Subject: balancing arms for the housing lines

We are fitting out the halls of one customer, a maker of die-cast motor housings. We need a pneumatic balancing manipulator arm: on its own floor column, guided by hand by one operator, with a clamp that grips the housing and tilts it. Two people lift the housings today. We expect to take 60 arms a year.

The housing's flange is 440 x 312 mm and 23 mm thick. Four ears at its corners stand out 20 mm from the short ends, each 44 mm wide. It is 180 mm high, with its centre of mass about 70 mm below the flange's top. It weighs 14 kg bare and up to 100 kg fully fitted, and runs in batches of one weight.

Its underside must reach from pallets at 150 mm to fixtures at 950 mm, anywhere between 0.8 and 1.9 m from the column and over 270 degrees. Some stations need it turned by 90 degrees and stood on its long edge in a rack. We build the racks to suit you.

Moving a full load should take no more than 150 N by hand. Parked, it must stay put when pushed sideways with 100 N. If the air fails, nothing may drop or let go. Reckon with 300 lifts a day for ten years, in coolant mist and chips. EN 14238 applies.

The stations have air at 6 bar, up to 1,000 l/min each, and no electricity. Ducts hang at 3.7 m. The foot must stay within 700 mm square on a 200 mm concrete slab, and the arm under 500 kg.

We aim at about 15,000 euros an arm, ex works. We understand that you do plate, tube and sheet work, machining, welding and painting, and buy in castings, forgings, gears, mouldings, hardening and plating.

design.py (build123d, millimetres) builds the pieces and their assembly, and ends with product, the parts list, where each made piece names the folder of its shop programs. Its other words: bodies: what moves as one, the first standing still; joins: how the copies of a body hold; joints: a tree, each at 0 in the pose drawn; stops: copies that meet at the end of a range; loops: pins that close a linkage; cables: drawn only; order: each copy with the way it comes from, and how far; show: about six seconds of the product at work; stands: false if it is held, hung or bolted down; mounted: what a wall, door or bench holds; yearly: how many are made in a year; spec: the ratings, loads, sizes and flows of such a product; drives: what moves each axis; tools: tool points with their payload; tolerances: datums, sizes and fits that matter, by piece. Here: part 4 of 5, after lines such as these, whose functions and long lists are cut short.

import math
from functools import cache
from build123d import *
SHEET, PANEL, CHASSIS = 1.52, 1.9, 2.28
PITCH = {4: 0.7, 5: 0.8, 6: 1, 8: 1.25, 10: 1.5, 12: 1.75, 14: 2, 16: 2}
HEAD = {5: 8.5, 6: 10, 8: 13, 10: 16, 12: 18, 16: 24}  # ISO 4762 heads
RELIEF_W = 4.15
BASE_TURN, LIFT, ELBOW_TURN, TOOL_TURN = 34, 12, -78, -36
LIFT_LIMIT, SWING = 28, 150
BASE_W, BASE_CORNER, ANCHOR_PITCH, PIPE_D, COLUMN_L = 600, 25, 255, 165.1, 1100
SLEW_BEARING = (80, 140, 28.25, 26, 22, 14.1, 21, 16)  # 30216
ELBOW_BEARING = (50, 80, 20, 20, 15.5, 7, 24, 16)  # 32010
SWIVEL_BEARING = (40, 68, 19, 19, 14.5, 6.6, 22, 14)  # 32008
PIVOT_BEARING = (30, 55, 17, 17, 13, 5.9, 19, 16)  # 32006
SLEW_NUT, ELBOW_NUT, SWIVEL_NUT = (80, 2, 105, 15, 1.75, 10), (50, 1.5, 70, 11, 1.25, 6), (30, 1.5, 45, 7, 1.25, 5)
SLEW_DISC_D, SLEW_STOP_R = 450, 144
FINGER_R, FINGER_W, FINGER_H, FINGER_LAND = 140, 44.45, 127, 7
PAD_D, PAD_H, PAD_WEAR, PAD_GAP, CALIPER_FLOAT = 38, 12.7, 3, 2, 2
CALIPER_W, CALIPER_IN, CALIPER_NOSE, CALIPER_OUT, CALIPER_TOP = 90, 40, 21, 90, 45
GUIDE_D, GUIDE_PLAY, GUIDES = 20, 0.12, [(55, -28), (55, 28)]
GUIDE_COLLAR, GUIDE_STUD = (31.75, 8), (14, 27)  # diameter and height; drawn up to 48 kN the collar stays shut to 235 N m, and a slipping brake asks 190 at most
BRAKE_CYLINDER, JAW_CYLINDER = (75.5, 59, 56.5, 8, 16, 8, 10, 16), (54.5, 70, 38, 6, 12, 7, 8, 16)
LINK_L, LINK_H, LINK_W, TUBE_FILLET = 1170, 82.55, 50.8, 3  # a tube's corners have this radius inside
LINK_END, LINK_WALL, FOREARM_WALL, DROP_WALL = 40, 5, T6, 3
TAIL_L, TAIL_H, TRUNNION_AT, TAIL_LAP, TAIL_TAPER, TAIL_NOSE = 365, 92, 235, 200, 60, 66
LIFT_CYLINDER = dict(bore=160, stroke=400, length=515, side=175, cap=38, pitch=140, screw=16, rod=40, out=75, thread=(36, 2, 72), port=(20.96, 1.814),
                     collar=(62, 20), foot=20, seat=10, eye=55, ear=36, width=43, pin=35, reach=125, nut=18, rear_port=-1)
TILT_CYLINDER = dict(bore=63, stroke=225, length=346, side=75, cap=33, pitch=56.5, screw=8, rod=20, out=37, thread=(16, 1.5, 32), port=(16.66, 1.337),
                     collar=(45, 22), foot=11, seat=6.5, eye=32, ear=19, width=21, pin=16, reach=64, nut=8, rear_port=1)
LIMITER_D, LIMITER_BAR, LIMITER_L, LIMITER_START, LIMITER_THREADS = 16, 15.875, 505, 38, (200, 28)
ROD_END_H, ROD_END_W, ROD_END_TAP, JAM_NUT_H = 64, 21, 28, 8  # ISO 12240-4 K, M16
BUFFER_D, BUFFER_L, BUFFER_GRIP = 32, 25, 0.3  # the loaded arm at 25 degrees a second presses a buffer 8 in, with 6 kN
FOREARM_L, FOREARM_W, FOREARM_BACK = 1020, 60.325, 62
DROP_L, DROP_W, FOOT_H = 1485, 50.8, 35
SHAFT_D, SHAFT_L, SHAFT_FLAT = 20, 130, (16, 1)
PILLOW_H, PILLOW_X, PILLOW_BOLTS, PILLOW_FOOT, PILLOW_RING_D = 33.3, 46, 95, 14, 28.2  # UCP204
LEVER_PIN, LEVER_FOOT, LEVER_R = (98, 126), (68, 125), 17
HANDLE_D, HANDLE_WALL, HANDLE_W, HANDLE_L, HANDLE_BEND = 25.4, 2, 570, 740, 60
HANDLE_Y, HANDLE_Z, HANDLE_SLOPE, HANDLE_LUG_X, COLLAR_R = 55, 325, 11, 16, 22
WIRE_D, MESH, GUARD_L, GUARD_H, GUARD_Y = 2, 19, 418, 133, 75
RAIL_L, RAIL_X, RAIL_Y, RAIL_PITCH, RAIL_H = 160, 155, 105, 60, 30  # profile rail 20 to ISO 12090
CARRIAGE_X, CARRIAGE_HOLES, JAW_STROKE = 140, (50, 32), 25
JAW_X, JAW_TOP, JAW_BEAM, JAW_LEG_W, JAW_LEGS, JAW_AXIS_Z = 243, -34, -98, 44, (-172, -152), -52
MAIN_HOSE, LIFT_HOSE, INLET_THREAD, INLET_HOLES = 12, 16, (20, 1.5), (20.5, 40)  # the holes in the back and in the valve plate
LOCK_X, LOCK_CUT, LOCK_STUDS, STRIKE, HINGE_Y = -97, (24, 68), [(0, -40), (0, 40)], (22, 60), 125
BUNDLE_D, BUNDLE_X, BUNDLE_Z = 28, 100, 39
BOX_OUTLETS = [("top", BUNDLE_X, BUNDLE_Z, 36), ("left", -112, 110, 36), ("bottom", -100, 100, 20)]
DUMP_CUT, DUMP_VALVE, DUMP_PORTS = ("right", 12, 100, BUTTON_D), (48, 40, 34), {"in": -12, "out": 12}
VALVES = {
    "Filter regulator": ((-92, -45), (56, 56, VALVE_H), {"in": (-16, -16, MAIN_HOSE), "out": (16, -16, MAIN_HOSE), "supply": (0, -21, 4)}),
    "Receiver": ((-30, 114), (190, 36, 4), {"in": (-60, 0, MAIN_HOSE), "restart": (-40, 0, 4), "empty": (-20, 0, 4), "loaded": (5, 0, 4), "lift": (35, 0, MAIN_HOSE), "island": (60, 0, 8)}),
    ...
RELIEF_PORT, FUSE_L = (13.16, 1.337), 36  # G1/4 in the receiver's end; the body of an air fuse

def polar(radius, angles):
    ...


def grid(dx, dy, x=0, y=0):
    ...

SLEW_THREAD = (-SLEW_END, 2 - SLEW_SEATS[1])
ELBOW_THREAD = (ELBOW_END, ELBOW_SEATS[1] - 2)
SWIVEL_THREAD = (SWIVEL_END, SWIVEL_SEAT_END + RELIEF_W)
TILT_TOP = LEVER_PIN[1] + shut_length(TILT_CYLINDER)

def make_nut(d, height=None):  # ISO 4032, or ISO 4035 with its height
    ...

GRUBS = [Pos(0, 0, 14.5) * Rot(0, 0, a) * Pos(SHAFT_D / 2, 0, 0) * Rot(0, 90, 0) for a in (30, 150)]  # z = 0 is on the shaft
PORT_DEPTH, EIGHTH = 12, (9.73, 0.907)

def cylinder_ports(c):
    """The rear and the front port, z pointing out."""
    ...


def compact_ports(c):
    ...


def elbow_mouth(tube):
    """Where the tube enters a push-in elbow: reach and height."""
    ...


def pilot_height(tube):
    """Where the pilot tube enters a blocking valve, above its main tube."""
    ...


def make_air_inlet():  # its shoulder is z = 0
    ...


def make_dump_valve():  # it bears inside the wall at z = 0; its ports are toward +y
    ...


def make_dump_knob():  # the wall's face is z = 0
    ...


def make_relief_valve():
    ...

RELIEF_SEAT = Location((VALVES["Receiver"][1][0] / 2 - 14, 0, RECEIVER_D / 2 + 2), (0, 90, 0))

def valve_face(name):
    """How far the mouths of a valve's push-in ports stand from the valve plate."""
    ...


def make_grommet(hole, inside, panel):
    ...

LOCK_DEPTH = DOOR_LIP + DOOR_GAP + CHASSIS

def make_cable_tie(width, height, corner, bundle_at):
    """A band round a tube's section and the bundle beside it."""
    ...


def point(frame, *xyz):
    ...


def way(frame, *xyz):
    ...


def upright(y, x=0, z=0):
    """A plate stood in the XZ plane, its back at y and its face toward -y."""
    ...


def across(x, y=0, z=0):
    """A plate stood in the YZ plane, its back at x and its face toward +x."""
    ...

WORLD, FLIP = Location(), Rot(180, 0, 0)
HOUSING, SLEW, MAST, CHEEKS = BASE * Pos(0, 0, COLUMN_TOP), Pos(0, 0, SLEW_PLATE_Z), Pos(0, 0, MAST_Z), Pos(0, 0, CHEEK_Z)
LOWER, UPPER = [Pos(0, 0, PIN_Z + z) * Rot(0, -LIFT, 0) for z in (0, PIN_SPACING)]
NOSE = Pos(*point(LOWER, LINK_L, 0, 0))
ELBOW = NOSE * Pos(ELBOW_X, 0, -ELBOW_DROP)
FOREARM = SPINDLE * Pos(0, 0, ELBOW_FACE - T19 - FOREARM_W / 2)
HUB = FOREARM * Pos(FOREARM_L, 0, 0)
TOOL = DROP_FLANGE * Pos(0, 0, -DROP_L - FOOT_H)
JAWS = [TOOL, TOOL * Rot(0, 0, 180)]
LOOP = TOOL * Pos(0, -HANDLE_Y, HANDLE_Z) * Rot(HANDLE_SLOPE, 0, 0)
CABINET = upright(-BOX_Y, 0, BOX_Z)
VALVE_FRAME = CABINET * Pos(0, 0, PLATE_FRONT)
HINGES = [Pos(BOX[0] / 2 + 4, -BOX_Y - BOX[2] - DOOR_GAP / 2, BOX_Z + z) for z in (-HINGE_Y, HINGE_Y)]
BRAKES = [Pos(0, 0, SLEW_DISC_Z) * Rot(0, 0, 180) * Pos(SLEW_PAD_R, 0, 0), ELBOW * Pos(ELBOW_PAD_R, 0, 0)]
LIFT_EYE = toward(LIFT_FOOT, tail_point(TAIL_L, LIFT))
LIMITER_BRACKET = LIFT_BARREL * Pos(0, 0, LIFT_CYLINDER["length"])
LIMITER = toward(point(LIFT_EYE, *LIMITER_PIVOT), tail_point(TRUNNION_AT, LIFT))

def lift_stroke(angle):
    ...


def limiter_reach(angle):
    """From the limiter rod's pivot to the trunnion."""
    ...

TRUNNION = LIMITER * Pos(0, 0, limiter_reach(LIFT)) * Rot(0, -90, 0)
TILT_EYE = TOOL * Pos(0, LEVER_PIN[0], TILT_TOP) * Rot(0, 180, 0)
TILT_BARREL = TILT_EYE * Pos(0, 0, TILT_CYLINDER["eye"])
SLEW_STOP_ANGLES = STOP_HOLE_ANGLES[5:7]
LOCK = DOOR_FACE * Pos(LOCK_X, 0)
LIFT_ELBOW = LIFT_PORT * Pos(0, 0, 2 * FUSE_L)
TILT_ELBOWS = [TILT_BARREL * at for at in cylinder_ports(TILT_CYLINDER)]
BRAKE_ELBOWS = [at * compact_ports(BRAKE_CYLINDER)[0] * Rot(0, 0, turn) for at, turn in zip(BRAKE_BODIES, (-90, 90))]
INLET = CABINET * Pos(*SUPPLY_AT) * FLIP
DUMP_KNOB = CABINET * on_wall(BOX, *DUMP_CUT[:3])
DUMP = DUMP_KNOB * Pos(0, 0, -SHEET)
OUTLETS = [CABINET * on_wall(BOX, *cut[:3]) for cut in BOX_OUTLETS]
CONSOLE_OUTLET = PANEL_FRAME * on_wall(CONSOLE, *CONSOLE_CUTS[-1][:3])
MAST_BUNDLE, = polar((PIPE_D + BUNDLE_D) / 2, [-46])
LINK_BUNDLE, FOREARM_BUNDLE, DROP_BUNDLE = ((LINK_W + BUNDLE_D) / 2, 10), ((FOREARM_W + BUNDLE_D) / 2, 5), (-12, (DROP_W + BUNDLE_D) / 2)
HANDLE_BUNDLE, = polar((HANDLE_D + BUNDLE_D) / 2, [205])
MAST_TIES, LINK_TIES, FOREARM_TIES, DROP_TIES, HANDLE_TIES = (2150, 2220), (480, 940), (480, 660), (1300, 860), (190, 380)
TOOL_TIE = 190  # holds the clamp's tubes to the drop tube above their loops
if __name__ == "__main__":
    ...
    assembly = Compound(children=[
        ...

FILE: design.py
        VALVE_FRAME * Pos(*VALVES["Receiver"][0]) * RELIEF_SEAT * make_relief_valve(),  # Relief valve-1
        INLET * make_air_inlet(),  # Air inlet-1
        INLET * FLIP * Pos(0, 0, SHEET) * make_nut(INLET_THREAD[0], 10),  # Inlet nut-1
        DUMP * make_dump_valve(),  # Dump valve-1
        DUMP_KNOB * make_dump_knob(),  # Dump knob-1
        *[at * make_grommet(BOX_OUTLETS[0][3], BUNDLE_D + 1, SHEET) for at in OUTLETS[:2]],  # Bundle grommet
        OUTLETS[2] * make_grommet(BOX_OUTLETS[2][3], 13, SHEET),  # Hose grommet-1
        # ties on the bundle
        *[Pos(0, 0, z) * make_cable_tie(PIPE_D, PIPE_D, PIPE_D / 2, MAST_BUNDLE) for z in MAST_TIES],  # Mast tie
        *[UPPER * across(x) * make_cable_tie(LINK_W, LINK_H, LINK_WALL + TUBE_FILLET, LINK_BUNDLE) for x in LINK_TIES],  # Link tie
        *[FOREARM * across(x) * make_cable_tie(FOREARM_W, FOREARM_W, FOREARM_WALL + TUBE_FILLET, FOREARM_BUNDLE) for x in FOREARM_TIES],  # Forearm tie
        *[TOOL * Pos(0, 0, z) * make_cable_tie(DROP_W, DROP_W, DROP_WALL + TUBE_FILLET, DROP_BUNDLE) for z in (*DROP_TIES, TOOL_TIE)],  # Drop tube tie
        *[LOOP * upright(-y, -HANDLE_W / 2) * make_cable_tie(HANDLE_D, HANDLE_D, HANDLE_D / 2, HANDLE_BUNDLE) for y in HANDLE_TIES],  # Handle tie
    ])


# ================================================================ product
def copies(name, *numbers):
    """copies("Pin", 3) is Pin-3; copies("Pin", 1, 4) is Pin-1 to Pin-4."""
    return [f"{name}-{k}" for k in range(numbers[0], numbers[-1] + 1)]


def one(*names):
    return [f"{name}-1" for name in names]


def thread(male, d, pitch, start, end):
    return {"male": male, "d": d, "pitch": pitch, "from": list(start), "to": list(end)}


def on_axis(male, d, pitch, z0, z1, at=WORLD):
    return thread(male, d, pitch, point(at, 0, 0, z0), point(at, 0, 0, z1))


YELLOW, BLACK, ZINC = "#f2c40c paint", "blackened steel", "zinc steel"
MILD, TOUGH, SHAFTING = "mild steel S235", "structural steel S355", "steel C45"


def made(material, finish, *names, **more):
    return {name: {"folder": name.lower().replace(" ", "_"), "material": material, "finish": finish, **more} for name in names}


def standard(size, finish, *names):
    return {name: {"bought": size, "finish": finish} for name in names}


def unit(name, material, finish, grams, *threads, **more):
    return {"bought": name, "material": material, "finish": finish, "grams": grams, **({"threads": list(threads)} if threads else {}), **more}


def bearing_pieces(joint, number, bearing, grams):
    name = f"taper roller bearing {number}, {bearing[0]} x {bearing[1]} x {bearing[2]}"
    return {f"{joint} bearing {ring} ring": unit(name, "bearing steel 100Cr6", "ground steel", g) for ring, g in zip(("outer", "inner"), grams)}


def cylinder_pieces(use, c, grams):
    name = f"tie-rod air cylinder {c['bore']} x {c['stroke']}, low friction, cushioned, magnetic piston, {round(0.6 * math.pi * c['bore'] ** 2 / 4)} N at 6 bar"
    d, pitch, length = c["thread"]
    shoulder, screw = c["length"] + c["out"], c["screw"]
    taps = [on_axis(False, screw, PITCH[screw], z, z + s * 2 * screw, Pos(x, y)) for x, y in grid(c["pitch"], c["pitch"]) for z, s in ((0, 1), (c["length"], -1))]
    ports = [on_axis(False, *c["port"], 0, -PORT_DEPTH, at) for at in cylinder_ports(c)]
    return {
        f"{use} cylinder barrel": unit(name, "aluminium", "#e4e5e2 paint", grams[0], *taps, *ports),
        f"{use} cylinder rod": unit(name, "steel C45", "chrome", grams[1], on_axis(True, d, pitch, shoulder, shoulder + length)),
        f"{use} rear eye": unit(f"cylinder rear eye MP6 for bore {c['bore']}, eye {c['pin']} x {c['width']}", "cast iron", "black paint", grams[2]),
        f"{use} rod eye": unit(f"piston rod eye AP6, M{d} x {pitch}, eye {c['pin']} x {c['width']}", "steel C45", BLACK, grams[3], on_axis(False, d, pitch, -c["reach"], length - c["nut"] + 4 - c["reach"])),
        f"{use} rod nut": unit(f"piston rod nut M{d} x {pitch}", MILD, ZINC, grams[4], on_axis(False, d, pitch, 0, c["nut"])),
    }


def compact_pieces(use, name, c, grams, tap_depth):
    ports = [on_axis(False, *EIGHTH, 0, -7.5, at) for at in compact_ports(c)]
    taps = [on_axis(False, c[3], PITCH[c[3]], c[1], c[1] - tap_depth, Pos(x, y)) for x, y in grid(c[2], c[2])]
    return {f"{use} cylinder body": unit(name, "aluminium", "aluminium", grams[0], *ports, *taps),
            f"{use} cylinder rod": unit(name, "stainless steel", "stainless steel", grams[1], on_axis(False, c[6], PITCH[c[6]], c[1] + c[5], c[1] + c[5] - c[7]))}


def fitting(name, port, grams, finish="black plastic"):
    return unit(name, "brass", finish, grams, on_axis(True, *port, 0, -6))


RAIL_NAME = f"profile rail and carriage 20, long, {RAIL_L} long, 21.2 kN"
PILLOW_NAME, HINGE_NAME, LOCK_NAME = "ball bearing pillow block, size 204, for two M6 grub screws", "lift-off flag hinge 40 x 32 x 1.5, welded", "flush panel lock with quarter-turn detent, push to open"
BUTTON_THREAD = on_axis(True, 22, 1, 0, -PANEL - 10)
FUSE_THREADS = on_axis(True, *LIFT_CYLINDER["port"], 0, -6), on_axis(False, *LIFT_CYLINDER["port"], FUSE_L, FUSE_L - PORT_DEPTH)

pieces = {
    **made(MILD, YELLOW, "Base plate", "Column", "Gusset", "Pipe flange", "Flange rib", "Housing flange", "Slew disc", "Stop finger", "Slew brake arm",
           "Elbow brake arm", "Caliper top", "Caliper anvil", "Caliper back", "Shoe guide", "Mast", "Head flange", "Shelf", "Shelf web", "Outrigger web", "Outrigger shelf",
           "Cylinder lug", "Mast cheek", "Cheek rib", "Cheek tie", "Pin cap", "Elbow cheek", "Elbow block", "Elbow stop", "Elbow disc", "Elbow dog", "Forearm flange",
           "Forearm cap", "Hub doubler", "Swivel stop plate", "Swivel disc", "Drop flange", "Tube foot", "Bracket plate", "Clamp plate", "Tilt lug", "Handle lug",
           "Console collar", "Bumper", "Tilt lever", "Main plate", "Post", "Locator", "Cylinder post", "Jaw slide", "Jaw", "Jaw tooth", "Box saddle", "Box bar"),
    **made(TOUGH, YELLOW, "Slew housing", "Slew plate", "Link tube", "Link boss", "Tail plate", "Forearm tube", "Swivel hub", "Drop tube", "Handle half", "Top plate"),
    **made(TOUGH, "black paint", "Limiter base", "Limiter lug"),
    **made(MILD, ZINC, "Web shim", "Swivel washer", "Corner post", "Push sleeve", "Standoff", "Valve plate"),
    **made(SHAFTING, BLACK, "Pivot pin", "Pivot spacer", "Cylinder pin", "Tilt shaft", "Limiter rod"),
    **made(SHAFTING, YELLOW, "Pivot cap"),
    **made(MILD, "chrome", "Brake shoe"),
    **made("phosphor bronze", "bronze", "Eye bush"),
    **made("rubber", "black rubber", "Elbow buffer"),
    # The 42CrMo4 bar is bought quenched and tempered, and is not hardened again.
    **made("alloy steel 42CrMo4", BLACK, "Slew spindle", "Trunnion", "Tilt pin"), **made("alloy steel 42CrMo4", BLACK, "Limiter pin", folder="tilt_pin"),
    **made("alloy steel 42CrMo4", "chrome", "Guide pin"),
    **made("alloy steel 42CrMo4", YELLOW, "Elbow spindle", "Swivel spindle"),
    **made("steel DC01", YELLOW, "Console", "Console cover"),
    **made("steel DC01", "#90958a paint", "Control box", "Box door", "Lock strike"),
    **standard("ROD M16x55", ZINC, "Anchor stud"), **standard("ISO7089 M16", ZINC, "Anchor washer"), **standard("ISO4032 M16", ZINC, "Anchor nut"),
    **standard("ISO4017 M14x50", BLACK, "Flange bolt"), **standard("ISO4017 M14x60", BLACK, "Brake arm bolt"), **standard("ISO4032 M14", BLACK, "Flange nut"),
    **standard("ISO4017 M10x45", YELLOW, "Outrigger bolt"), **standard("ISO4032 M10", YELLOW, "Outrigger nut"),
    **standard("ISO4035 M16", BLACK, "Limiter nut"), **standard("ISO4035 M20x1.5", ZINC, "Inlet nut"), **standard("ISO2338 8x14", "ground steel", "Bracket dowel"),
    **standard("ISO4762 M16x30", BLACK, "Slew stop screw"), **standard("ISO4032 M16", BLACK, "Slew stop nut"), **standard("ISO2338 12x24", "ground steel", "Disc dowel"),
    **standard("ISO4762 M12x35", BLACK, "Spindle screw"), **standard("ISO4762 M16x35", BLACK, "Lift eye screw", "Limiter screw"), **standard("ISO4032 M14", YELLOW, "Guide nut"),
    **standard("ISO4762 M10x20", YELLOW, "Swivel stop screw"), **standard("ISO4032 M10", YELLOW, "Swivel stop nut"), **standard("ISO4762 M10x35", BLACK, "Forearm screw"),
    **standard("ISO4762 M10x85", ZINC, "Pillow screw"), **standard("ISO4762 M10x20", BLACK, "Brake arm screw"), **standard("ISO4762 M8x20", BLACK, "Tilt eye screw"),
    **standard("ISO4762 M8x30", ZINC, "Drop flange screw"), **standard("ISO4762 M8x65", ZINC, "Post screw"), **standard("ISO4762 M8x70", ZINC, "Clamp screw"),
    **standard("ISO4762 M8x85", ZINC, "Push screw"), **standard("ISO4762 M8x25", ZINC, "Brake cylinder screw"), **standard("ISO4762 M6x20", BLACK, "Jaw cylinder screw"),
    **standard("ISO4762 M5x12", ZINC, "Slide screw"), **standard("ISO4762 M5x16", BLACK, "Rail screw"), **standard("ISO4762 M5x35", ZINC, "Sensor screw"),
    **standard("ISO4762 M5x50", ZINC, "Valve screw"), **standard("ISO4762 M5x10", ZINC, "Receiver screw"), **standard("ISO4026 M8x16", BLACK, "Shaft set screw"),
    **standard("ISO7380 M8x20", YELLOW, "Pivot screw", "Cap screw"), **standard("ISO7380 M8x25", YELLOW, "Tie screw", "Box screw"),
    **standard("ISO7380 M6x12", ZINC, "Pin screw", "Console screw"), **standard("ISO7380 M4x8", ZINC, "Cover screw", "Tongue screw"),
    **standard("ISO4032 M4", ZINC, "Lock nut"), **standard("ISO4026 M6x5", BLACK, "Grub screw"), **standard("CLINCH M4", ZINC, "Cover nut"),
    **standard("ISO10642 M10x20", BLACK, "Anvil pad screw"), **standard("ISO10642 M10x55", BLACK, "Shoe pad screw"),
    **standard("ISO10642 M8x25", BLACK, "Disc screw"), **standard("ISO10642 M6x16", BLACK, "Tooth screw"),
    **standard("ISO7380 M8x16", ZINC, "Guide end screw"),
    "Pillow washer": unit("heavy washer DIN 7349 M10", MILD, ZINC, 13),
    "Pin washer": unit("large washer ISO 7093 M6", MILD, ZINC, 3), "Guide washer": unit("large washer ISO 7093 M8", MILD, ZINC, 6),
    **bearing_pieces("Slew", 30216, SLEW_BEARING, (528, 1072)), **bearing_pieces("Elbow", 32010, ELBOW_BEARING, (120, 250)),
    **bearing_pieces("Swivel", 32008, SWIVEL_BEARING, (89, 181)), **bearing_pieces("Pivot", 32006, PIVOT_BEARING, (56, 114)),
    "Slew seal": unit("rotary shaft seal 120 x 140 x 13, type A, nbr", "rubber", "black rubber", 110),
    "Elbow seal": unit("rotary shaft seal 60 x 80 x 8, type A, nbr", "rubber", "black rubber", 39),
    "Swivel seal": unit("rotary shaft seal 50 x 68 x 8, type A, nbr", "rubber", "black rubber", 28),
    "Slew locknut": unit("bearing locknut KM16, M80 x 2", SHAFTING, BLACK, 400, on_axis(False, *SLEW_NUT[:2], 0, SLEW_NUT[3])),
    "Elbow locknut": unit("bearing locknut KM10, M50 x 1.5", SHAFTING, BLACK, 140, on_axis(False, *ELBOW_NUT[:2], 0, ELBOW_NUT[3])),
    "Swivel locknut": unit("bearing locknut KM6, M30 x 1.5", SHAFTING, BLACK, 43, on_axis(False, *SWIVEL_NUT[:2], 0, SWIVEL_NUT[3])),
    "Slew tab washer": unit("tab washer MB16", MILD, "bright steel", 46),
    "Elbow tab washer": unit("tab washer MB10", MILD, "bright steel", 16),
    "Swivel tab washer": unit("tab washer MB6", MILD, "bright steel", 8),
    "Dust cap": unit("steel grease cap for a bore of 80, pressed in", "steel DC01", BLACK, 80),
    "Swivel cap": unit("snap-on protective cap 48 x 34", "HDPE", "black plastic", 9, flexible=True),
    "Pivot seal": unit("rotary shaft seal 35 x 55 x 8, type A, nbr", "rubber", "black rubber", 20),
    "Brake pad": unit(f"brake puck {PAD_D} x {PAD_H} of moulded friction lining, friction 0.4, countersunk for M10", "phenolic friction lining", "#2a2624 plastic", 26),
    "Limiter bush": unit("wrapped composite bush 16 x 18 x 20", "mild steel strip with sintered bronze and PTFE lining", "tin-plated steel", 8),
    "Shoe bush": unit("wrapped composite bush 40 x 44 x 40", "mild steel strip with sintered bronze and PTFE lining", "tin-plated steel", 79),
    "Limiter buffer": unit(f"polyurethane rubber buffer sleeve {BUFFER_D} x {BUFFER_L} for a rod of 16, 90 Shore A", "rubber", "black rubber", 18),
    "Guard": unit(f"welded wire mesh tray {HANDLE_W} x {GUARD_L} x {GUARD_H}, mesh {MESH}, wire {WIRE_D}", MILD, "#e8ad0c paint", 1330),
    "Limiter rod end": unit("spherical rod eye M16, ISO 12240-4 K, eye 16 x 21", SHAFTING, ZINC, 210, on_axis(False, LIMITER_D, PITCH[LIMITER_D], -ROD_END_H, ROD_END_TAP - ROD_END_H)),
    **cylinder_pieces("Lift", LIFT_CYLINDER, (11500, 7500, 5500, 2100, 200)), **cylinder_pieces("Tilt", TILT_CYLINDER, (1700, 1100, 520, 240, 18)),
    **compact_pieces("Brake", "compact air cylinder 63 x 10, spring return, 1870 N at 6 bar", BRAKE_CYLINDER, (650, 75), 18),
    **compact_pieces("Jaw", "compact air cylinder 40 x 25, inside thread M8", JAW_CYLINDER, (391, 52), 12),
    "Small air elbow": fitting("swivel elbow G1/8 for 6 mm air tube, push-in, 10 bar", EIGHTH, 12),
    "Hose-burst valve": unit("hose-burst valve G1/2, male to female, shuts to a 2.5 mm bleed at an outflow of 1100 l/min", "aluminium", "aluminium", 80, *FUSE_THREADS),
    "Rise fuse": unit("air fuse G1/2, female to male, shuts to a 2.5 mm bleed at an inflow of 900 l/min", "aluminium", "aluminium", 80, *FUSE_THREADS),
    "Blocking valve": fitting("air-piloted blocking valve G1/2, screw-in, 16 mm hose, with throttled bleed button and gauge", LIFT_CYLINDER["port"], 190),
    "Tilt speed regulator": fitting("air-piloted blocking valve with meter-out flow regulator G3/8, screw-in, 6 mm tube, with bleed button", TILT_CYLINDER["port"], 55),
    "Air inlet": unit("bulkhead quick coupling M20 x 1.5, push-in 12 mm tube inside, 10 bar", "brass", "brass", 70, on_axis(True, *INLET_THREAD, 0, -14)),
    "Dump valve": unit("3/2 panel shut-off and dump valve, 12 mm hose, 10 bar", "aluminium", "aluminium", 160, on_axis(False, 22, 1, 0, -13)),
    "Dump knob": unit("22 mm lockable rotary knob for an air valve", "PA6", "black plastic", 35, on_axis(True, 22, 1, 0, -SHEET - 10)),
    "Silencer": fitting("sintered bronze silencer G1/2 with exhaust throttle, set to 8 l/s a bar", LIFT_CYLINDER["port"], 55, "brass"),
    "Pillow block housing": unit(PILLOW_NAME, "cast iron", "#3c3f42 paint", 588),
    "Pillow block inner ring": unit(PILLOW_NAME, "bearing steel 100Cr6", "bright steel", 70, *[on_axis(False, 6, PITCH[6], 0, (PILLOW_RING_D - SHAFT_D) / 2, at) for at in GRUBS]),
    "Rail": unit(RAIL_NAME, "bearing steel", "ground steel", 354),
    "Carriage": unit(RAIL_NAME, "bearing steel", BLACK, 390, *[on_axis(False, 5, PITCH[5], RAIL_H, RAIL_H - 6, Pos(x, y)) for x, y in grid(*CARRIAGE_HOLES)]),
    "Part-present valve": unit("3/2 plunger air valve, stroke 10, 4 mm tubes", "aluminium", "aluminium", 80),
    "Jaw valve": unit("3/2 ball-plunger air valve, face mounting, stroke 10, 4 mm tubes", "aluminium", "aluminium", 80),
    "Locator valve": unit("3/2 roller-lever air valve, normally open, 4 mm tubes", "aluminium", "aluminium", 90),
    "Tilt valve": unit("3/2 magnetic proximity air valve with tie-rod clip, 4 mm tubes", "PA6", "black plastic", 25),
    "Push button": unit("22 mm push button for an air valve", "zinc", "chrome", 25, BUTTON_THREAD),
    "Selector": unit("22 mm two-place selector for an air valve", "PA6", "black plastic", 25, BUTTON_THREAD),
    "Tilt selector": unit("22 mm three-place selector for an air valve, spring-centred", "PA6", "black plastic", 25, BUTTON_THREAD),
    "Tilt selector valve": unit("5/3 panel air valve, exhausted centre, 4 mm tube", "PA6", "grey plastic", 45, on_axis(False, 22, 1, 0, -13)),
    "Stop button": unit("22 mm latching mushroom stop button for an air valve", "PA6", "#d0281e plastic", 35, BUTTON_THREAD),
    "Button valve": unit("3/2 panel air valve, 4 mm tube", "PA6", "grey plastic", 40, on_axis(False, 22, 1, 0, -13)),
    "Filter regulator": unit("air filter regulator G1/2 with gauge, 10 bar", "aluminium", "aluminium", 550),
    "Receiver": unit("air receiver 0.45 l with inlet check valve and drain cock, 10 bar", "aluminium", "#2458a8 paint", 450, on_axis(False, *RELIEF_PORT, 0, -9, RELIEF_SEAT)),
    "Relief valve": fitting("safety relief valve G1/4, set to 8 bar", RELIEF_PORT, 40, "brass"),
    "Balance regulator": unit("precision air regulator G1/4 with gauge, 0.1 to 8 bar", "aluminium", "grey paint", 300),
    "Selector valve": unit("3/2 air-piloted valve G1/8", "aluminium", "aluminium", 200),
    "Main regulator": unit("air-piloted precision regulator G1/2, relieving, 1500 l/min each way", "aluminium", "grey paint", 500),
    "Lowering valve": unit("3/2 air-piloted valve G1/2, normally open, with a 2.5 mm exhaust orifice", "aluminium", "aluminium", 330),
    "Release valve": unit("3/2 pressure sequence air valve, adjustable, open under 1.5 bar, 4 mm tubes", "aluminium", "aluminium", 220),
    "Restart valve": unit("3/2 air-piloted time delay valve with spring return, set to 2 s, 4 mm tubes", "aluminium", "aluminium", 200),
    "Valve island": unit("air-piloted valve island: 5/2 clamp on a piloted check plate, 5/3 tilt with closed centre, normally open 3/2 brakes behind a check valve, "
                         "pressure sequence valve, timer, logic elements, manual bleeds, multi-tube plug", "aluminium", "aluminium", 800),
    "Hinge box leaf": unit(HINGE_NAME, MILD, "black paint", 14), "Hinge door leaf": unit(HINGE_NAME, MILD, "black paint", 11),
    "Lock case": unit(LOCK_NAME, "zinc", "#f0f0ee paint", 100, *[on_axis(True, 4, PITCH[4], 0, -9, Pos(x, y)) for x, y in LOCK_STUDS]),
    "Lock handle": unit(LOCK_NAME, "zinc", "#f0f0ee paint", 30, on_axis(False, 4, PITCH[4], -LOCK_DEPTH - 2.5, 8 - LOCK_DEPTH)),
    "Lock tongue": unit("lock tongue 43 long for an 8 mm square", MILD, ZINC, 20), "Tongue washer": unit("large washer ISO 7093 M4", MILD, ZINC, 1),
    "Bundle grommet": unit("rubber grommet for a 36 mm hole, 1.5 mm panel", "rubber", "black rubber", 5),
    "Console grommet": unit("rubber grommet for a 36 mm hole, 2 mm panel", "rubber", "black rubber", 5),
    "Hose grommet": unit("rubber grommet for a 20 mm hole, 1.5 mm panel", "rubber", "black rubber", 2),
    "Mast tie": unit("nylon cable tie 8 x 700", "PA6", "#e6d9a0 plastic", 6, flexible=True),
    **{f"{tube} tie": unit("nylon cable tie 8 x 400", "PA6", "#e6d9a0 plastic", 3, flexible=True) for tube in ("Link", "Forearm", "Drop tube")},
    "Handle tie": unit("nylon cable tie 8 x 200", "PA6", "black plastic", 2, flexible=True),
    "Casting": unit("die-cast aluminium housing, the workpiece", "aluminium", "#8e908e paint", 14000, prop=True),
}
pieces["Guide pin"]["threads"] = [on_axis(True, GUIDE_STUD[0], PITCH[GUIDE_STUD[0]], GUIDE_STUD[1], RELIEF_W)]
pieces["Limiter rod"]["threads"] = [on_axis(True, LIMITER_D, PITCH[LIMITER_D], *span) for span in ((0, LIMITER_THREADS[0]), (LIMITER_L, LIMITER_L - LIMITER_THREADS[1]))]
pieces["Slew spindle"]["threads"] = [on_axis(True, *SLEW_NUT[:2], *SLEW_THREAD)]
pieces["Elbow spindle"]["threads"] = [on_axis(True, *ELBOW_NUT[:2], *ELBOW_THREAD)]
pieces["Swivel spindle"]["threads"] = [on_axis(True, *SWIVEL_NUT[:2], *SWIVEL_THREAD)]

VALVE_COPIES = one("Filter regulator", "Receiver", "Selector valve", "Main regulator", "Lowering valve", "Release valve", "Restart valve", "Valve island") \
    + copies("Balance regulator", 1, 2)
VALVE_SCREWS = copies("Valve screw", 1, 2 * (len(VALVES) - 1)) + copies("Receiver screw", 1, 2)


def pivot_copies(k):
    """What the cheeks hold at the k-th link pivot."""
    return [f"Pivot pin-{k}", f"Pivot spacer-{k}"] + [c for name in ("Pivot bearing inner ring", "Pivot cap", "Pivot screw") for c in copies(name, 2 * k - 1, 2 * k)]


def capped(k):
    return copies("Pin cap", 2 * k - 1, 2 * k) + copies("Cap screw", 2 * k - 1, 2 * k)


def guide_copies(k):
    return [c for name in ("Guide pin", "Guide nut", "Guide washer", "Guide end screw") for c in copies(name, 2 * k - 1, 2 * k)]


def caliper_copies(k):
    return [f"{name}-{k}" for name in ("Caliper top", "Caliper anvil", "Caliper back", "Shoe guide", "Shoe bush", "Anvil pad screw", "Brake cylinder body", "Small air elbow")] \
        + [f"Brake pad-{2 * k - 1}"] + copies("Brake cylinder screw", 4 * k - 3, 4 * k)


def shoe_copies(k):
    return [f"Brake shoe-{k}", f"Shoe pad screw-{k}", f"Brake cylinder rod-{k}", f"Brake pad-{2 * k}"]


def jaw_copies(k):
    return [f"{name}-{k}" for name in ("Jaw", "Jaw cylinder rod", "Push sleeve", "Push screw", "Jaw valve")] + copies("Slide screw", 8 * k - 7, 8 * k) \
        + copies("Tooth screw", 4 * k - 3, 4 * k) + copies("Sensor screw", 2 * k + 1, 2 * k + 2) \
        + [c for name in ("Carriage", "Jaw slide", "Jaw tooth") for c in copies(name, 2 * k - 1, 2 * k)]


bodies = {
    "column": one("Base plate", "Column"),
    "mast": one("Slew spindle", "Slew tab washer", "Slew locknut", "Slew plate", "Stop finger", "Slew brake arm", "Mast", "Shelf", "Outrigger web", "Outrigger shelf",
                "Cylinder pin", "Control box", "Lock strike", "Valve plate", "Hose grommet", "Relief valve", "Web shim", "Air inlet", "Inlet nut", "Dump valve", "Dump knob")
    + copies("Hinge box leaf", 1, 2) + ["Pipe flange-2"] + copies("Flange rib", 5, 11) + copies("Slew bearing inner ring", 1, 2) + copies("Spindle screw", 1, 8)
    + copies("Flange bolt", 9, 22) + copies("Brake arm bolt", 1, 2) + copies("Flange nut", 9, 24) + guide_copies(1) + copies("Head flange", 1, 2)
    + copies("Shelf web", 1, 2) + copies("Cylinder lug", 1, 4) + copies("Outrigger bolt", 1, 4) + copies("Outrigger nut", 1, 4) + copies("Mast cheek", 1, 2)
    + copies("Cheek rib", 1, 4) + copies("Cheek tie", 1, 2) + copies("Tie screw", 1, 4) + pivot_copies(1) + pivot_copies(3) + capped(1) + copies("Box saddle", 1, 2)
    + copies("Box bar", 1, 2) + copies("Standoff", 1, 4) + copies("Box screw", 1, 4) + VALVE_COPIES + VALVE_SCREWS
    + copies("Bundle grommet", 1, 2) + copies("Mast tie", 1, 2),
    "door": one("Box door", "Lock case") + copies("Hinge door leaf", 1, 2) + copies("Lock nut", 1, 2),
    "latch": one("Lock handle", "Lock tongue", "Tongue washer", "Tongue screw"),
    "slew caliper": caliper_copies(1), "slew shoe": shoe_copies(1),
    "lower link": ["Link tube-1", "Cylinder pin-2"] + copies("Link boss", 1, 2) + copies("Tail plate", 1, 2) + copies("Pivot bearing outer ring", 1, 4)
    + copies("Pivot seal", 1, 4) + capped(2),
    "upper link": ["Link tube-2"] + copies("Link boss", 3, 4) + copies("Pivot bearing outer ring", 5, 8) + copies("Pivot seal", 5, 8) + copies("Link tie", 1, 2),
    "lift barrel": one("Lift cylinder barrel", "Lift rear eye", "Hose-burst valve", "Rise fuse", "Blocking valve", "Silencer", "Limiter base", "Limiter pin") + ["Pin washer-3", "Pin screw-3"]
    + copies("Lift eye screw", 1, 4) + copies("Limiter lug", 1, 2) + copies("Limiter screw", 1, 2) + copies("Eye bush", 1, 2),
    "lift rod": one("Lift cylinder rod", "Lift rod nut", "Lift rod eye") + copies("Eye bush", 3, 4),
    "limiter": one("Limiter rod end", "Limiter rod") + copies("Limiter nut", 1, 5) + copies("Limiter buffer", 1, 2),
    "trunnion": one("Trunnion", "Limiter bush") + capped(3),
    "head": one("Elbow block", "Elbow stop", "Elbow buffer", "Elbow seal", "Dust cap", "Elbow brake arm") + ["Cheek tie-3"] + copies("Tie screw", 5, 6)
    + copies("Elbow cheek", 1, 2) + copies("Elbow bearing outer ring", 1, 2) + copies("Brake arm screw", 1, 2) + guide_copies(2)
    + pivot_copies(2) + pivot_copies(4),
    "elbow caliper": caliper_copies(2), "elbow shoe": shoe_copies(2),
    "forearm": one("Elbow spindle", "Elbow tab washer", "Elbow locknut", "Elbow disc", "Elbow dog", "Forearm flange", "Forearm tube", "Forearm cap", "Swivel hub",
                   "Swivel stop plate", "Swivel seal", "Swivel stop screw", "Swivel stop nut")
    + copies("Elbow bearing inner ring", 1, 2) + copies("Disc screw", 1, 3) + copies("Disc dowel", 1, 2) + copies("Forearm screw", 1, 6)
    + copies("Hub doubler", 1, 2) + copies("Swivel bearing outer ring", 1, 2) + copies("Forearm tie", 1, 2),
    "drop tube": one("Swivel spindle", "Swivel washer", "Swivel tab washer", "Swivel locknut", "Swivel cap", "Swivel disc", "Drop flange", "Drop tube", "Tube foot", "Tilt shaft",
                     "Shaft set screw", "Tilt pin", "Pin washer", "Pin screw", "Guard", "Console", "Console cover", "Stop button", "Console grommet",
                     "Selector", "Tilt selector", "Tilt selector valve")
    + copies("Swivel stop screw", 2, 3) + copies("Swivel stop nut", 2, 3) + copies("Cover nut", 1, 4)
    + copies("Swivel bearing inner ring", 1, 2) + copies("Drop flange screw", 1, 4) + copies("Bracket plate", 1, 2) + copies("Clamp plate", 1, 2)
    + copies("Clamp screw", 1, 8) + copies("Tilt lug", 1, 2) + copies("Handle lug", 1, 2) + copies("Handle half", 1, 2) + copies("Grub screw", 1, 4)
    + copies("Console collar", 1, 2) + copies("Bumper", 1, 2) + copies("Console screw", 1, 4) + copies("Cover screw", 1, 4) + copies("Push button", 1, 3)
    + copies("Button valve", 1, 5) + copies("Pillow block inner ring", 1, 2) + copies("Drop tube tie", 1, 3) + copies("Handle tie", 1, 2) + copies("Bracket dowel", 1, 2),
    "tilt barrel": one("Tilt cylinder barrel", "Tilt rear eye") + copies("Tilt eye screw", 1, 4) + copies("Tilt speed regulator", 1, 2) + copies("Tilt valve", 1, 2),
    "tilt rod": one("Tilt cylinder rod", "Tilt rod nut", "Tilt rod eye"),
    "clamp": one("Top plate", "Main plate", "Part-present valve", "Locator valve", "Casting") + ["Tilt pin-2", "Pin washer-2", "Pin screw-2"] + copies("Small air elbow", 3, 6)
    + [c for name in ("Pillow block housing", "Tilt lever", "Cylinder post", "Jaw cylinder body") for c in copies(name, 1, 2)]
    + [c for name in ("Post", "Pillow washer", "Pillow screw", "Corner post", "Post screw", "Rail") for c in copies(name, 1, 4)]
    + copies("Locator", 1, 6) + copies("Sensor screw", 1, 2) + copies("Sensor screw", 7, 8) + copies("Rail screw", 1, 12) + copies("Jaw cylinder screw", 1, 8),
    "right jaw": jaw_copies(1), "left jaw": jaw_copies(2),
}


def joined(how, piece, *others):
    return [[piece, other, how] for group in others for other in ([group] if isinstance(group, str) else group)]


# Welds are MAG fillets: the wall's thickness on the mast and on square and oblong tube, 6 on the column and on plate.
# The elbow's cheeks have 8 down the block's back, and 6 down its front and round their windows: under 40 MPa with the full load and the elbow square.
# The shoe guides have 4, from below. The elbow's stop is welded to the block's front only, and the dog on its inner and outer edge.
# The toes at the tail plates' noses and at the forearm flange are ground smooth. The locators are welded on their outer face and ends only.
# The pipe flanges and the drop flange are welded square in a jig, and the tail plates on a mandrel through the trunnion's holes.
# The handle and the sheet are TIG-welded, and the guard is tacked to the handle at every third wire. No bead is drawn
# Bolts are grade 8.8 or better. Every screw that has no jam nut is set with medium thread locker; those of the tube clamps are drawn up to 7 N m,
# the pivot screws to 20 and the guide nuts to 120.
joins = [
    *joined("weld", "Column-1", "Base plate-1", "Pipe flange-1", copies("Gusset", 1, 4), copies("Flange rib", 1, 4)),
    *joined("weld", "Base plate-1", copies("Gusset", 1, 4)), *joined("weld", "Pipe flange-1", copies("Flange rib", 1, 4)),
    *joined("weld", "Slew housing-1", "Housing flange-1", "Slew disc-1"), *joined("weld", "Slew plate-1", "Stop finger-1"),
    *[j for k in (1, 2) for j in joined("weld", f"Caliper back-{k}", f"Caliper top-{k}", f"Caliper anvil-{k}")],
    *[[f"Caliper top-{k}", f"Shoe guide-{k}", "weld"] for k in (1, 2)], *joined("weld", "Elbow block-1", "Elbow stop-1", copies("Elbow cheek", 1, 2)),
    *joined("weld", "Mast-1", "Pipe flange-2", "Head flange-1", "Shelf-1", copies("Flange rib", 5, 11), copies("Shelf web", 1, 2), copies("Box saddle", 1, 2)),
    *joined("weld", "Pipe flange-2", copies("Flange rib", 5, 7), copies("Shelf web", 1, 2)), *joined("weld", "Head flange-1", copies("Flange rib", 8, 11)),
    *joined("weld", "Shelf-1", copies("Shelf web", 1, 2), copies("Cylinder lug", 3, 4)), *joined("weld", "Outrigger shelf-1", "Outrigger web-1", copies("Cylinder lug", 1, 2)),
    *[[f"Box saddle-{k}", f"Box bar-{k}", "weld"] for k in (1, 2)],
    *joined("weld", "Head flange-2", copies("Mast cheek", 1, 2), copies("Cheek rib", 1, 4)),
    *joined("weld", "Mast cheek-2", copies("Cheek rib", 1, 2)), *joined("weld", "Mast cheek-1", copies("Cheek rib", 3, 4)),
    *joined("weld", "Link tube-1", copies("Link boss", 2), copies("Tail plate", 1, 2)), *joined("weld", "Link boss-1", copies("Tail plate", 1, 2)),
    *joined("weld", "Link tube-2", copies("Link boss", 3, 4)), *joined("weld", "Limiter base-1", copies("Limiter lug", 1, 2)),
    *joined("weld", "Elbow disc-1", "Elbow dog-1"), *joined("weld", "Forearm tube-1", "Forearm flange-1", "Forearm cap-1", "Swivel hub-1", copies("Hub doubler", 1, 2)),
    *joined("weld", "Swivel hub-1", "Swivel stop plate-1", copies("Hub doubler", 1, 2)), *joined("weld", "Drop tube-1", "Drop flange-1", "Tube foot-1"),
    *joined("weld", "Bracket plate-1", copies("Handle lug", 1, 2)), *joined("weld", "Bracket plate-2", copies("Tilt lug", 1, 2)),
    *joined("weld", "Handle half-1", "Handle half-2", "Handle lug-2", "Console collar-2", "Guard-1", "Bumper-1"), *joined("weld", "Handle half-2", "Handle lug-1", "Console collar-1", "Guard-1", "Bumper-2"),
    *joined("weld", "Top plate-1", copies("Tilt lever", 1, 2)), *joined("weld", "Main plate-1", copies("Locator", 1, 6), copies("Cylinder post", 1, 2)),
    *[j for k in (1, 2) for j in joined("weld", f"Jaw-{k}", copies("Jaw slide", 2 * k - 1, 2 * k))],
    *joined("weld", "Control box-1", "Lock strike-1", copies("Hinge box leaf", 1, 2)), *joined("weld", "Box door-1", copies("Hinge door leaf", 1, 2)),
    *joined("press", "Slew housing-1", "Slew seal-1", copies("Slew bearing outer ring", 1, 2)), *joined("press", "Slew spindle-1", copies("Slew bearing inner ring", 1, 2)),
    *joined("press", "Elbow block-1", "Elbow seal-1", "Dust cap-1", copies("Elbow bearing outer ring", 1, 2)), *joined("press", "Elbow spindle-1", copies("Elbow bearing inner ring", 1, 2)),
    *joined("press", "Swivel hub-1", "Swivel seal-1", copies("Swivel bearing outer ring", 1, 2)), *joined("press", "Swivel spindle-1", copies("Swivel bearing inner ring", 1, 2)),
    *[j for k in range(1, 5) for j in joined("press", f"Link boss-{k}", copies("Pivot bearing outer ring", 2 * k - 1, 2 * k), copies("Pivot seal", 2 * k - 1, 2 * k))],
    *joined("press", "Lift rear eye-1", copies("Eye bush", 1, 2)), *joined("press", "Lift rod eye-1", copies("Eye bush", 3, 4)),
    *joined("press", "Trunnion-1", "Limiter bush-1"), *joined("press", "Limiter rod-1", copies("Limiter buffer", 1, 2)),
    *[[f"Bracket plate-{k}", f"Bracket dowel-{k}", "press"] for k in (1, 2)], *[[f"Shoe guide-{k}", f"Shoe bush-{k}", "press"] for k in (1, 2)],
    *joined("press", "Elbow spindle-1", copies("Disc dowel", 1, 2)), *joined("press", "Elbow stop-1", "Elbow buffer-1"),
    *joined("clamp", "Tilt cylinder barrel-1", copies("Tilt valve", 1, 2)),
    *joined("snap", "Swivel washer-1", "Swivel cap-1"), *joined("press", "Console cover-1", copies("Cover nut", 1, 4)),
    *joined("snap", "Control box-1", copies("Bundle grommet", 1, 2), "Hose grommet-1"), *joined("snap", "Console-1", "Console grommet-1"),
    *joined("tie", "Mast-1", copies("Mast tie", 1, 2)), *joined("tie", "Link tube-2", copies("Link tie", 1, 2)),

    *joined("tie", "Forearm tube-1", copies("Forearm tie", 1, 2)), *joined("tie", "Drop tube-1", copies("Drop tube tie", 1, 3)), *joined("tie", "Handle half-2", copies("Handle tie", 1, 2)),
]


def joint(name, kind, on, moves, frame, axis, span=None, **more):
    return {"name": name, "type": kind, "on": on, "moves": moves, "at": point(frame, 0, 0, 0), "axis": way(frame, *axis), **({"range": list(span)} if span else {}), **more}


X, Y, Z, NX, NY, NZ = (1, 0, 0), (0, 1, 0), (0, 0, 1), (-1, 0, 0), (0, -1, 0), (0, 0, -1)
FINGER_ANGLE = math.degrees(math.asin((HEAD[16] + FINGER_W) / 2 / SLEW_STOP_R))
SLEW_RANGE = (BASE_TURN + SLEW_STOP_ANGLES[1] + FINGER_ANGLE - 360, BASE_TURN + SLEW_STOP_ANGLES[0] - FINGER_ANGLE)
LIFT_RANGE, ELBOW_RANGE = (-LIFT_LIMIT - LIFT, LIFT_LIMIT - LIFT), (-SWING - ELBOW_TURN, SWING - ELBOW_TURN)
HANDLE_AHEAD = 90 - TOOL_TURN + ELBOW_TURN  # the swivel's turn that points the handle along the forearm
SWIVEL_RANGE = (HANDLE_AHEAD - SWING, HANDLE_AHEAD + SWING)

joints = [
    joint("slew", "hinge", "column", "mast", SLEW, Z, SLEW_RANGE),
    joint("lift", "hinge", "mast", "lower link", LOWER, NY, LIFT_RANGE),
    joint("upper link", "hinge", "mast", "upper link", UPPER, NY),
    joint("head", "hinge", "lower link", "head", NOSE, NY),
    # Nothing locks the elbow to the swivel: the operator turns the handle clear of the column as the forearm folds
    joint("elbow", "hinge", "head", "forearm", ELBOW, Z, ELBOW_RANGE, after={"swivel": HANDLE_AHEAD}),
    joint("swivel", "hinge", "forearm", "drop tube", HUB, Z, SWIVEL_RANGE),
    joint("tilt", "hinge", "drop tube", "clamp", TOOL, NX, (0, 90)),
    *[joint(f"{side} jaw", "slide", "clamp", f"{side} jaw", at * Pos(JAW_X, 0, JAW_AXIS_Z), X, (0, JAW_STROKE)) for side, at in zip(("right", "left"), JAWS)],
    joint("lift barrel", "hinge", "mast", "lift barrel", LIFT_EYE, X),
    joint("lift rod", "slide", "lift barrel", "lift rod", LIMITER_BRACKET, Z, (-lift_stroke(LIFT), LIFT_CYLINDER["stroke"] - lift_stroke(LIFT))),
    joint("limiter", "hinge", "lift barrel", "limiter", LIMITER, X),
    joint("trunnion", "slide", "limiter", "trunnion", TRUNNION, X, [limiter_reach(a) - limiter_reach(LIFT) for a in (LIFT_LIMIT, -LIFT_LIMIT)]),
    joint("tilt barrel", "hinge", "drop tube", "tilt barrel", TILT_EYE, X),
    joint("tilt rod", "slide", "tilt barrel", "tilt rod", TILT_BARREL * Pos(0, 0, TILT_CYLINDER["length"]), Z, (0, TILT_CYLINDER["stroke"])),
    # A caliper hangs by its weight on the washers of its guide pins, until its cylinder draws it up against the disc.
    *[j for name, on, at in zip(("slew", "elbow"), ("mast", "head"), BRAKES) for j in (
        joint(f"{name} caliper", "slide", on, f"{name} caliper", at * Pos(GUIDES[0][0], 0), Z, (0, CALIPER_FLOAT), holds_by="load"),
        joint(f"{name} brake", "slide", f"{name} caliper", f"{name} shoe", at * Pos(0, 0, CALIPER_TOP), NZ, (0, PAD_GAP)))],
    # The door lifts off its flag hinges.
    joint("door", "hinge", "mast", "door", HINGES[0], Z, (0, 180), after={"latch": 90}, holds_by=["Lock tongue-1", "Lock strike-1"], lifts_off=True),
    joint("latch", "hinge", "door", "latch", LOCK, Z, (0, 90), holds_by=["Lock handle-1", "Lock case-1"]),
]

loops = [
    {"between": ["upper link", "head"], "at": point(UPPER, LINK_L, 0, 0), "axis": Y},
    {"between": ["lift rod", "lower link"], "at": point(LOWER, -TAIL_L, 0, 0), "axis": Y},
    {"between": ["trunnion", "lower link"], "at": point(LOWER, -TRUNNION_AT, 0, 0), "axis": Y},
    {"between": ["tilt rod", "clamp"], "at": point(TOOL, 0, *LEVER_PIN), "axis": way(TOOL, *X)},
]

stops = [{"joint": name, "at": at, "between": between} for name, at, between in [
    ("slew", SLEW_RANGE[0], ["Stop finger-1", "Slew stop screw-2"]), ("slew", SLEW_RANGE[1], ["Stop finger-1", "Slew stop screw-1"]),
    ("lift", LIFT_RANGE[0], ["Trunnion-1", "Limiter buffer-2"]), ("lift", LIFT_RANGE[1], ["Trunnion-1", "Limiter buffer-1"]),
    ("elbow", ELBOW_RANGE[0], ["Elbow dog-1", "Elbow buffer-1"]), ("elbow", ELBOW_RANGE[1], ["Elbow dog-1", "Elbow buffer-1"]),
    ("swivel", SWIVEL_RANGE[0], ["Swivel stop screw-1", "Swivel stop screw-2"]), ("swivel", SWIVEL_RANGE[1], ["Swivel stop screw-1", "Swivel stop screw-3"]),
]]

# Rated is at 6 bar, peak at the supply's limit of 7. Slew, elbow and swivel are turned by hand.
# The lift cylinder pulls 11.3 kN on the tail of 365. Its lean takes 4% off at the top of the lift and adds 2% at the bottom; one rating stands for all
# The tilt cylinder pushes 1.87 kN on a lever of 122 at 90 degrees, where the load asks most; at 0 the load hangs plumb.
# A brake's range ends where its pad meets the disc, with stroke left; the slew's holds 270 N m, the elbow's 165.
# A jaw shuts on its cylinder's end: the casting lies on the teeth, and the six locators take every knock.
drives = [
    {"joint": "lift", "by": one("Lift cylinder barrel", "Lift cylinder rod"), "rated": 4100, "peak": 4800, "speed": 25},
    {"joint": "tilt", "by": one("Tilt cylinder barrel", "Tilt cylinder rod"), "rated": 225, "peak": 265, "speed": 30},
    *[{"joint": f"{side} jaw", "by": [f"Jaw cylinder body-{k}", f"Jaw cylinder rod-{k}"], "rated": 680, "peak": 800, "speed": 50} for k, side in ((1, "right"), (2, "left"))],
    *[{"joint": f"{name} brake", "by": [f"Brake cylinder body-{k}", f"Brake cylinder rod-{k}"], "rated": 1800, "peak": 2100, "speed": 20} for k, name in ((1, "slew"), (2, "elbow"))],
]


# ================================================================ air lines
BLUE, AMBER, DARK, WRAP = "#2d6fd2 plastic", "#e09a30 plastic", "black plastic", "#6d7070 plastic"


def via(body, frame, place, heading):
    return [body, point(frame, *place), way(frame, *heading)]


def hose(d, finish, *stations):
    return {"d": d, "finish": finish, "through": list(stations)}


def from_elbow(body, frame, tube, out=0, sense=1):
    """A station in the mouth of a push-in elbow, or that far before it."""
    reach, height = elbow_mouth(tube)
    return via(body, frame, (reach - 4 + out, 0, height), (sense, 0, 0))


def to_pilot(body, frame, tube, out=0):
    """A station in the pilot port of a blocking valve, or that far before it."""
    return via(body, frame, (elbow_mouth(tube)[0] - 4 + out, 0, pilot_height(tube)), NX)


def dump_port(which, sense):
    return via("mast", DUMP, (DUMP_PORTS[which], DUMP_VALVE[1] / 2 + 4, -DUMP_VALVE[2] / 2), (0, sense, 0))


def small_port(body, frame, out=0):
    """A station in a signal valve's port, or that far before it."""
    return via(body, frame, (0, 0, 4 + out), NZ)


def down_the_tube(x, y, lane, out):
    """From the bundle down the far face of the drop tube, through its lane in the tie, and in a slack loop over the tilt's axis, that far out."""
    side, (u, v) = (1 if out > 0 else -1), LANES[lane]
    return (via("drop tube", TOOL, (*SPLIT, SPLIT_Z), NZ), *[via("drop tube", TOOL, (x, y, HANDLE_Z + z), NZ) for z in (40, -30)],
            via("drop tube", TOOL, (DROP_BUNDLE[0] + u, DROP_BUNDLE[1] + v, TOOL_TIE), NZ),
            via("drop tube", TOOL, (side * 26 + out / 4, 28 + v, 125), (side, -1.1, -0.8)), via("clamp", TOOL, (out, *TILT_LOOP), (0, 1, -1)))


def port_at(name, which):
    (x, y), _, ports = VALVES[name]
    return Vector(x + ports[which][0], y + ports[which][1], valve_face(name) - 4)


def port(name, which, sense=1):
    return via("mast", VALVE_FRAME, port_at(name, which), (0, 0, sense))


def jumper(start, end, rise):
    """A tube that arches from one valve to another, that far above the valve plate."""
    a, b, d = port_at(*start), port_at(*end), VALVES[start[0]][2][start[1]][2]
    crest = ((a.X + b.X) / 2, (a.Y + b.Y) / 2, rise)
    return hose(d, BLUE, port(*start), via("mast", VALVE_FRAME, crest, (b.X - a.X, b.Y - a.Y, 0)), port(*end, -1))


# The arm has no electrics. Shop air, 6 bar and 850 l/min at full lifting speed, comes by the shop's hose, which hangs free from the back of the
# control box. It passes the lockable dump valve, the filter regulator and, behind a check valve, the receiver with its relief valve. From there:
#   lift cylinder, rod side, 590 N a bar at the tool: main regulator, lowering valve, 16 mm hose, and in the cylinder's port the blocking valve,
#     the rise fuse and the hose-burst valve. The selector valve gives the main regulator the pilot pressure of the empty regulator (1.9 bar) or
#     the loaded one, which is set for the casting in hand (2.1 bar for 14 kg, 3.6 for 100).
#   rise: the step to the loaded pressure shuts the rise fuse, which fills the cylinder through its bleed and opens again once the load floats.
#     A casting far lighter than the setting rises at 0.2 m/s, 0.4 at most. The silencer's throttle damps the cap end, for 6 N at 0.25 m/s.
#     The lift has no brake: should 100 kg break off the shut teeth, the air in the cylinder still lifts the arm at up to 1.5 m/s.
#   run: the restart valve gives this signal once start has been held for 2 s, by when the receiver, the pilots and the hose are full, and then
#     holds itself through the island. It drops with the stop button, or with the supply, sensed ahead of the check valve, under 4.5 bar, and
#     neither brings it back. Without it the blocking valves shut the lift and the tilt cylinder where they stand, the jaws stay as they are,
#     and both brakes go on, but only trapped air holds them, and a leak frees them in time.
#   tilt: it moves, and its blocking valves are open, only with run and while the spring-centred selector is held.
#   clamp: the jaws shut only while the part-present valve is pressed. The loaded pressure is selected only while both jaw valves, in series,
#     feel an ear over their tooth. Nothing latches it: empty jaws keep the empty pressure, and a lost signal lets the load sink at 0.13 m/s.
#   release: while its button is held, the lowering valve shuts the regulator off and bleeds the cylinder, so that a hanging load sinks at
#     0.15 m/s, and floats again when it is let go. The jaws open only with run, with release and start both held, once the release valve has
#     found the cylinder under 1.5 bar for 0.5 s, less than the empty arm needs, and once the casting stands. With the upper tilt valve made, the
#     clamp level, it stands when it presses the part-present valve. With the lower one made, the clamp turned, it stands when it has left the
#     locator valve: it is set on a rack whose rails pass between the locators. Between the two the jaws stay shut.
#   service: lock the dump valve, drain the receiver, and hold the bleed buttons until the arm is down and the blocking valve's gauge reads zero.
#   slew brake: valve island, 6 mm tube.
#   elbow brake, tilt cylinder (two), jaw cylinders (two, teed): valve island, five 6 mm tubes in the wrapped bundle.
#   console (seven), part-present, jaw, locator and tilt valves (five), the tilt's pilots, and one teed supply: fourteen 4 mm tubes in the bundle.
SPLIT, SPLIT_Z = (-54, 56), 450  # where the tool's tubes leave the bundle
LANES = polar(4.5, (45, -45, 135, 225)) + polar(11.5, (0, 40, -40, 80, 120, 160, 200, 240))  # of the clamp's four 6 mm and eight 4 mm tubes in their tie
TILT_LOOP = (-26, 38)  # where they hang over the level clamp, with slack for its whole tilt
TILT_BOW = (-100, 80, 390)  # slack for the tilt cylinder's swing
BRAKE_BRANCH = (450, 50, -60)  # and the elbow brake's; the loop there reaches round the nose with the elbow at its stop

cables = [
    hose(MAIN_HOSE, BLUE, via("mast", INLET, (0, 0, -20), NZ), dump_port("in", -1)),
    hose(MAIN_HOSE, BLUE, dump_port("out", 1), via("mast", CABINET, (84, -62, 142), (-1, 0, 0.2)), via("mast", CABINET, (-50, -60, 142), NX), port("Filter regulator", "in", -1)),
    jumper(("Filter regulator", "supply"), ("Valve island", "supply"), 108),
    jumper(("Filter regulator", "out"), ("Receiver", "in"), 116),
    jumper(("Receiver", "empty"), ("Empty regulator", "in"), 96), jumper(("Receiver", "loaded"), ("Loaded regulator", "in"), 96),
    jumper(("Receiver", "lift"), ("Main regulator", "in"), 118), jumper(("Receiver", "island"), ("Valve island", "in"), 102),
    jumper(("Empty regulator", "out"), ("Selector valve", "empty"), 76), jumper(("Loaded regulator", "out"), ("Selector valve", "loaded"), 86),
    jumper(("Selector valve", "out"), ("Main regulator", "pilot"), 70), jumper(("Valve island", "load"), ("Selector valve", "pilot"), 80),
    jumper(("Main regulator", "out"), ("Lowering valve", "in"), 102), jumper(("Valve island", "lower"), ("Lowering valve", "pilot"), 78),
    jumper(("Lowering valve", "sense"), ("Release valve", "sense"), 74), jumper(("Valve island", "open"), ("Release valve", "in"), 96),
    jumper(("Release valve", "out"), ("Valve island", "slack"), 104), jumper(("Receiver", "restart"), ("Restart valve", "in"), 92),
    jumper(("Valve island", "start"), ("Restart valve", "pilot"), 86), jumper(("Restart valve", "out"), ("Valve island", "ready"), 74),
    hose(LIFT_HOSE, DARK, port("Lowering valve", "out"), via("mast", OUTLETS[1], (0, 3, -30), Z), via("mast", OUTLETS[1], (0, 3, 8), Z),
         via("mast", WORLD, (-230, -130, 1680), (-0.3, 1, 0.6)), via("mast", WORLD, (-290, 100, 1770), (-0.6, 1, 0.4)),
         from_elbow("lift barrel", LIFT_ELBOW, LIFT_HOSE, 200, -1), from_elbow("lift barrel", LIFT_ELBOW, LIFT_HOSE, 0, -1)),
    hose(4, BLUE, port("Valve island", "run"), via("mast", CABINET, (20, -92, 132), NX), via("mast", OUTLETS[1], (0, -9, -30), Z), via("mast", OUTLETS[1], (0, -9, 8), Z),
         via("mast", WORLD, (-242, -130, 1668), (-0.3, 1, 0.6)), via("mast", WORLD, (-290, 100, 1756), (-0.6, 1, 0.4)),
         to_pilot("lift barrel", LIFT_ELBOW, LIFT_HOSE, 200), to_pilot("lift barrel", LIFT_ELBOW, LIFT_HOSE)),
    hose(6, "#e8e4d8 plastic", port("Valve island", "brake"), via("mast", CABINET, (60, -140, 104), (-2, -2, 0)), via("mast", CABINET, (-50, -170, 100), NX),
         via("mast", OUTLETS[2], (0, 0, -6), Z), via("mast", OUTLETS[2], (0, 0, 8), Z), via("mast", WORLD, (-165, -150, 1430), (-1, 0.9, -0.9)),
         via("mast", WORLD, (-250, -78, 1352), (0, 1, -0.5)), from_elbow("slew caliper", BRAKE_ELBOWS[0], 6, 0, -1)),
    hose(BUNDLE_D, WRAP, via("mast", CABINET, (BUNDLE_X, 95, BUNDLE_Z), Y), via("mast", OUTLETS[0], (0, 0, 10), Z),
         *[via("mast", WORLD, (*MAST_BUNDLE, z), Z) for z in MAST_TIES], via("mast", WORLD, (78, -135, 2385), (0.15, -0.05, 1)),
         via("mast", WORLD, (112, -100, 2560), (0.25, 0.25, 1)), via("mast", WORLD, (165, -60, 2740), (0.45, 0.25, 1)),
         via("upper link", UPPER, (280, 0, 68), (1, 0.35, -0.1)), *[via("upper link", UPPER, (x, *LINK_BUNDLE), X) for x in LINK_TIES],
         via("head", NOSE, (0, 82, 160), (1, 0.1, -0.25)), via("head", NOSE, (270, 120, 70), (1, 0, -0.5)), via("head", NOSE, BRAKE_BRANCH, (0.45, -1, -0.9)),
         via("head", NOSE, (450, -120, -185), (-0.35, -1, -0.3)), via("forearm", FOREARM, (350, 150, -35), (1, -0.8, 0.2)),
         *[via("forearm", FOREARM, (x, *FOREARM_BUNDLE), X) for x in FOREARM_TIES], via("forearm", FOREARM, (800, 22, 46), (1, -0.6, 0.35)),
         via("forearm", FOREARM, (865, -70, 52), (0.3, -1, -0.4)), via("forearm", FOREARM, (878, -135, -45), (0.1, 0, -1)),
         via("forearm", FOREARM, (900, -40, -150), (0.45, 1, -0.45)),
         *[via("drop tube", TOOL, (*DROP_BUNDLE, z), NZ) for z in DROP_TIES], via("drop tube", TOOL, (*SPLIT, TILT_TOP + 50), NZ), via("drop tube", TOOL, (*SPLIT, SPLIT_Z), NZ),
         via("drop tube", LOOP, (-200, 36, 5), NX), via("drop tube", LOOP, (-300, -10, -6), (-1, -1.2, -0.1)),
         *[via("drop tube", LOOP, (HANDLE_BUNDLE[0] - HANDLE_W / 2, -y, HANDLE_BUNDLE[1]), NY) for y in HANDLE_TIES],
         via("drop tube", LOOP, (-HANDLE_W / 2, -450, -30), (0.6, -1, 0)),  # under the handle, short of the grip
         via("drop tube", CONSOLE_OUTLET, (0, 0, 8), NZ), via("drop tube", CONSOLE_OUTLET, (0, 0, -10), NZ)),
    hose(6, DARK, via("head", NOSE, BRAKE_BRANCH, (0, -1, 0)), via("head", NOSE, (365, -58, 15), (-1, 0, 0.6)), from_elbow("elbow caliper", BRAKE_ELBOWS[1], 6, 0, -1)),
    hose(6, DARK, via("drop tube", TOOL, (*SPLIT, TILT_TOP + 90), NZ), from_elbow("tilt barrel", TILT_ELBOWS[0], 6, 25, -1), from_elbow("tilt barrel", TILT_ELBOWS[0], 6, 0, -1)),
    hose(6, DARK, via("drop tube", TOOL, (*SPLIT, SPLIT_Z), NZ), via("drop tube", TOOL, TILT_BOW, (0, 0.4, -1)),
         from_elbow("tilt barrel", TILT_ELBOWS[1], 6, 25, -1), from_elbow("tilt barrel", TILT_ELBOWS[1], 6, 0, -1)),
    *[hose(4, BLUE, via("drop tube", TOOL, (*SPLIT, z), NZ), *bow, to_pilot("tilt barrel", at, 6, 25), to_pilot("tilt barrel", at, 6))
      for at, z, bow in zip(TILT_ELBOWS, (TILT_TOP + 110, SPLIT_Z + 20), ([], [via("drop tube", TOOL * Pos(-12, 0, 0), TILT_BOW, (0, 0.4, -1))]))],
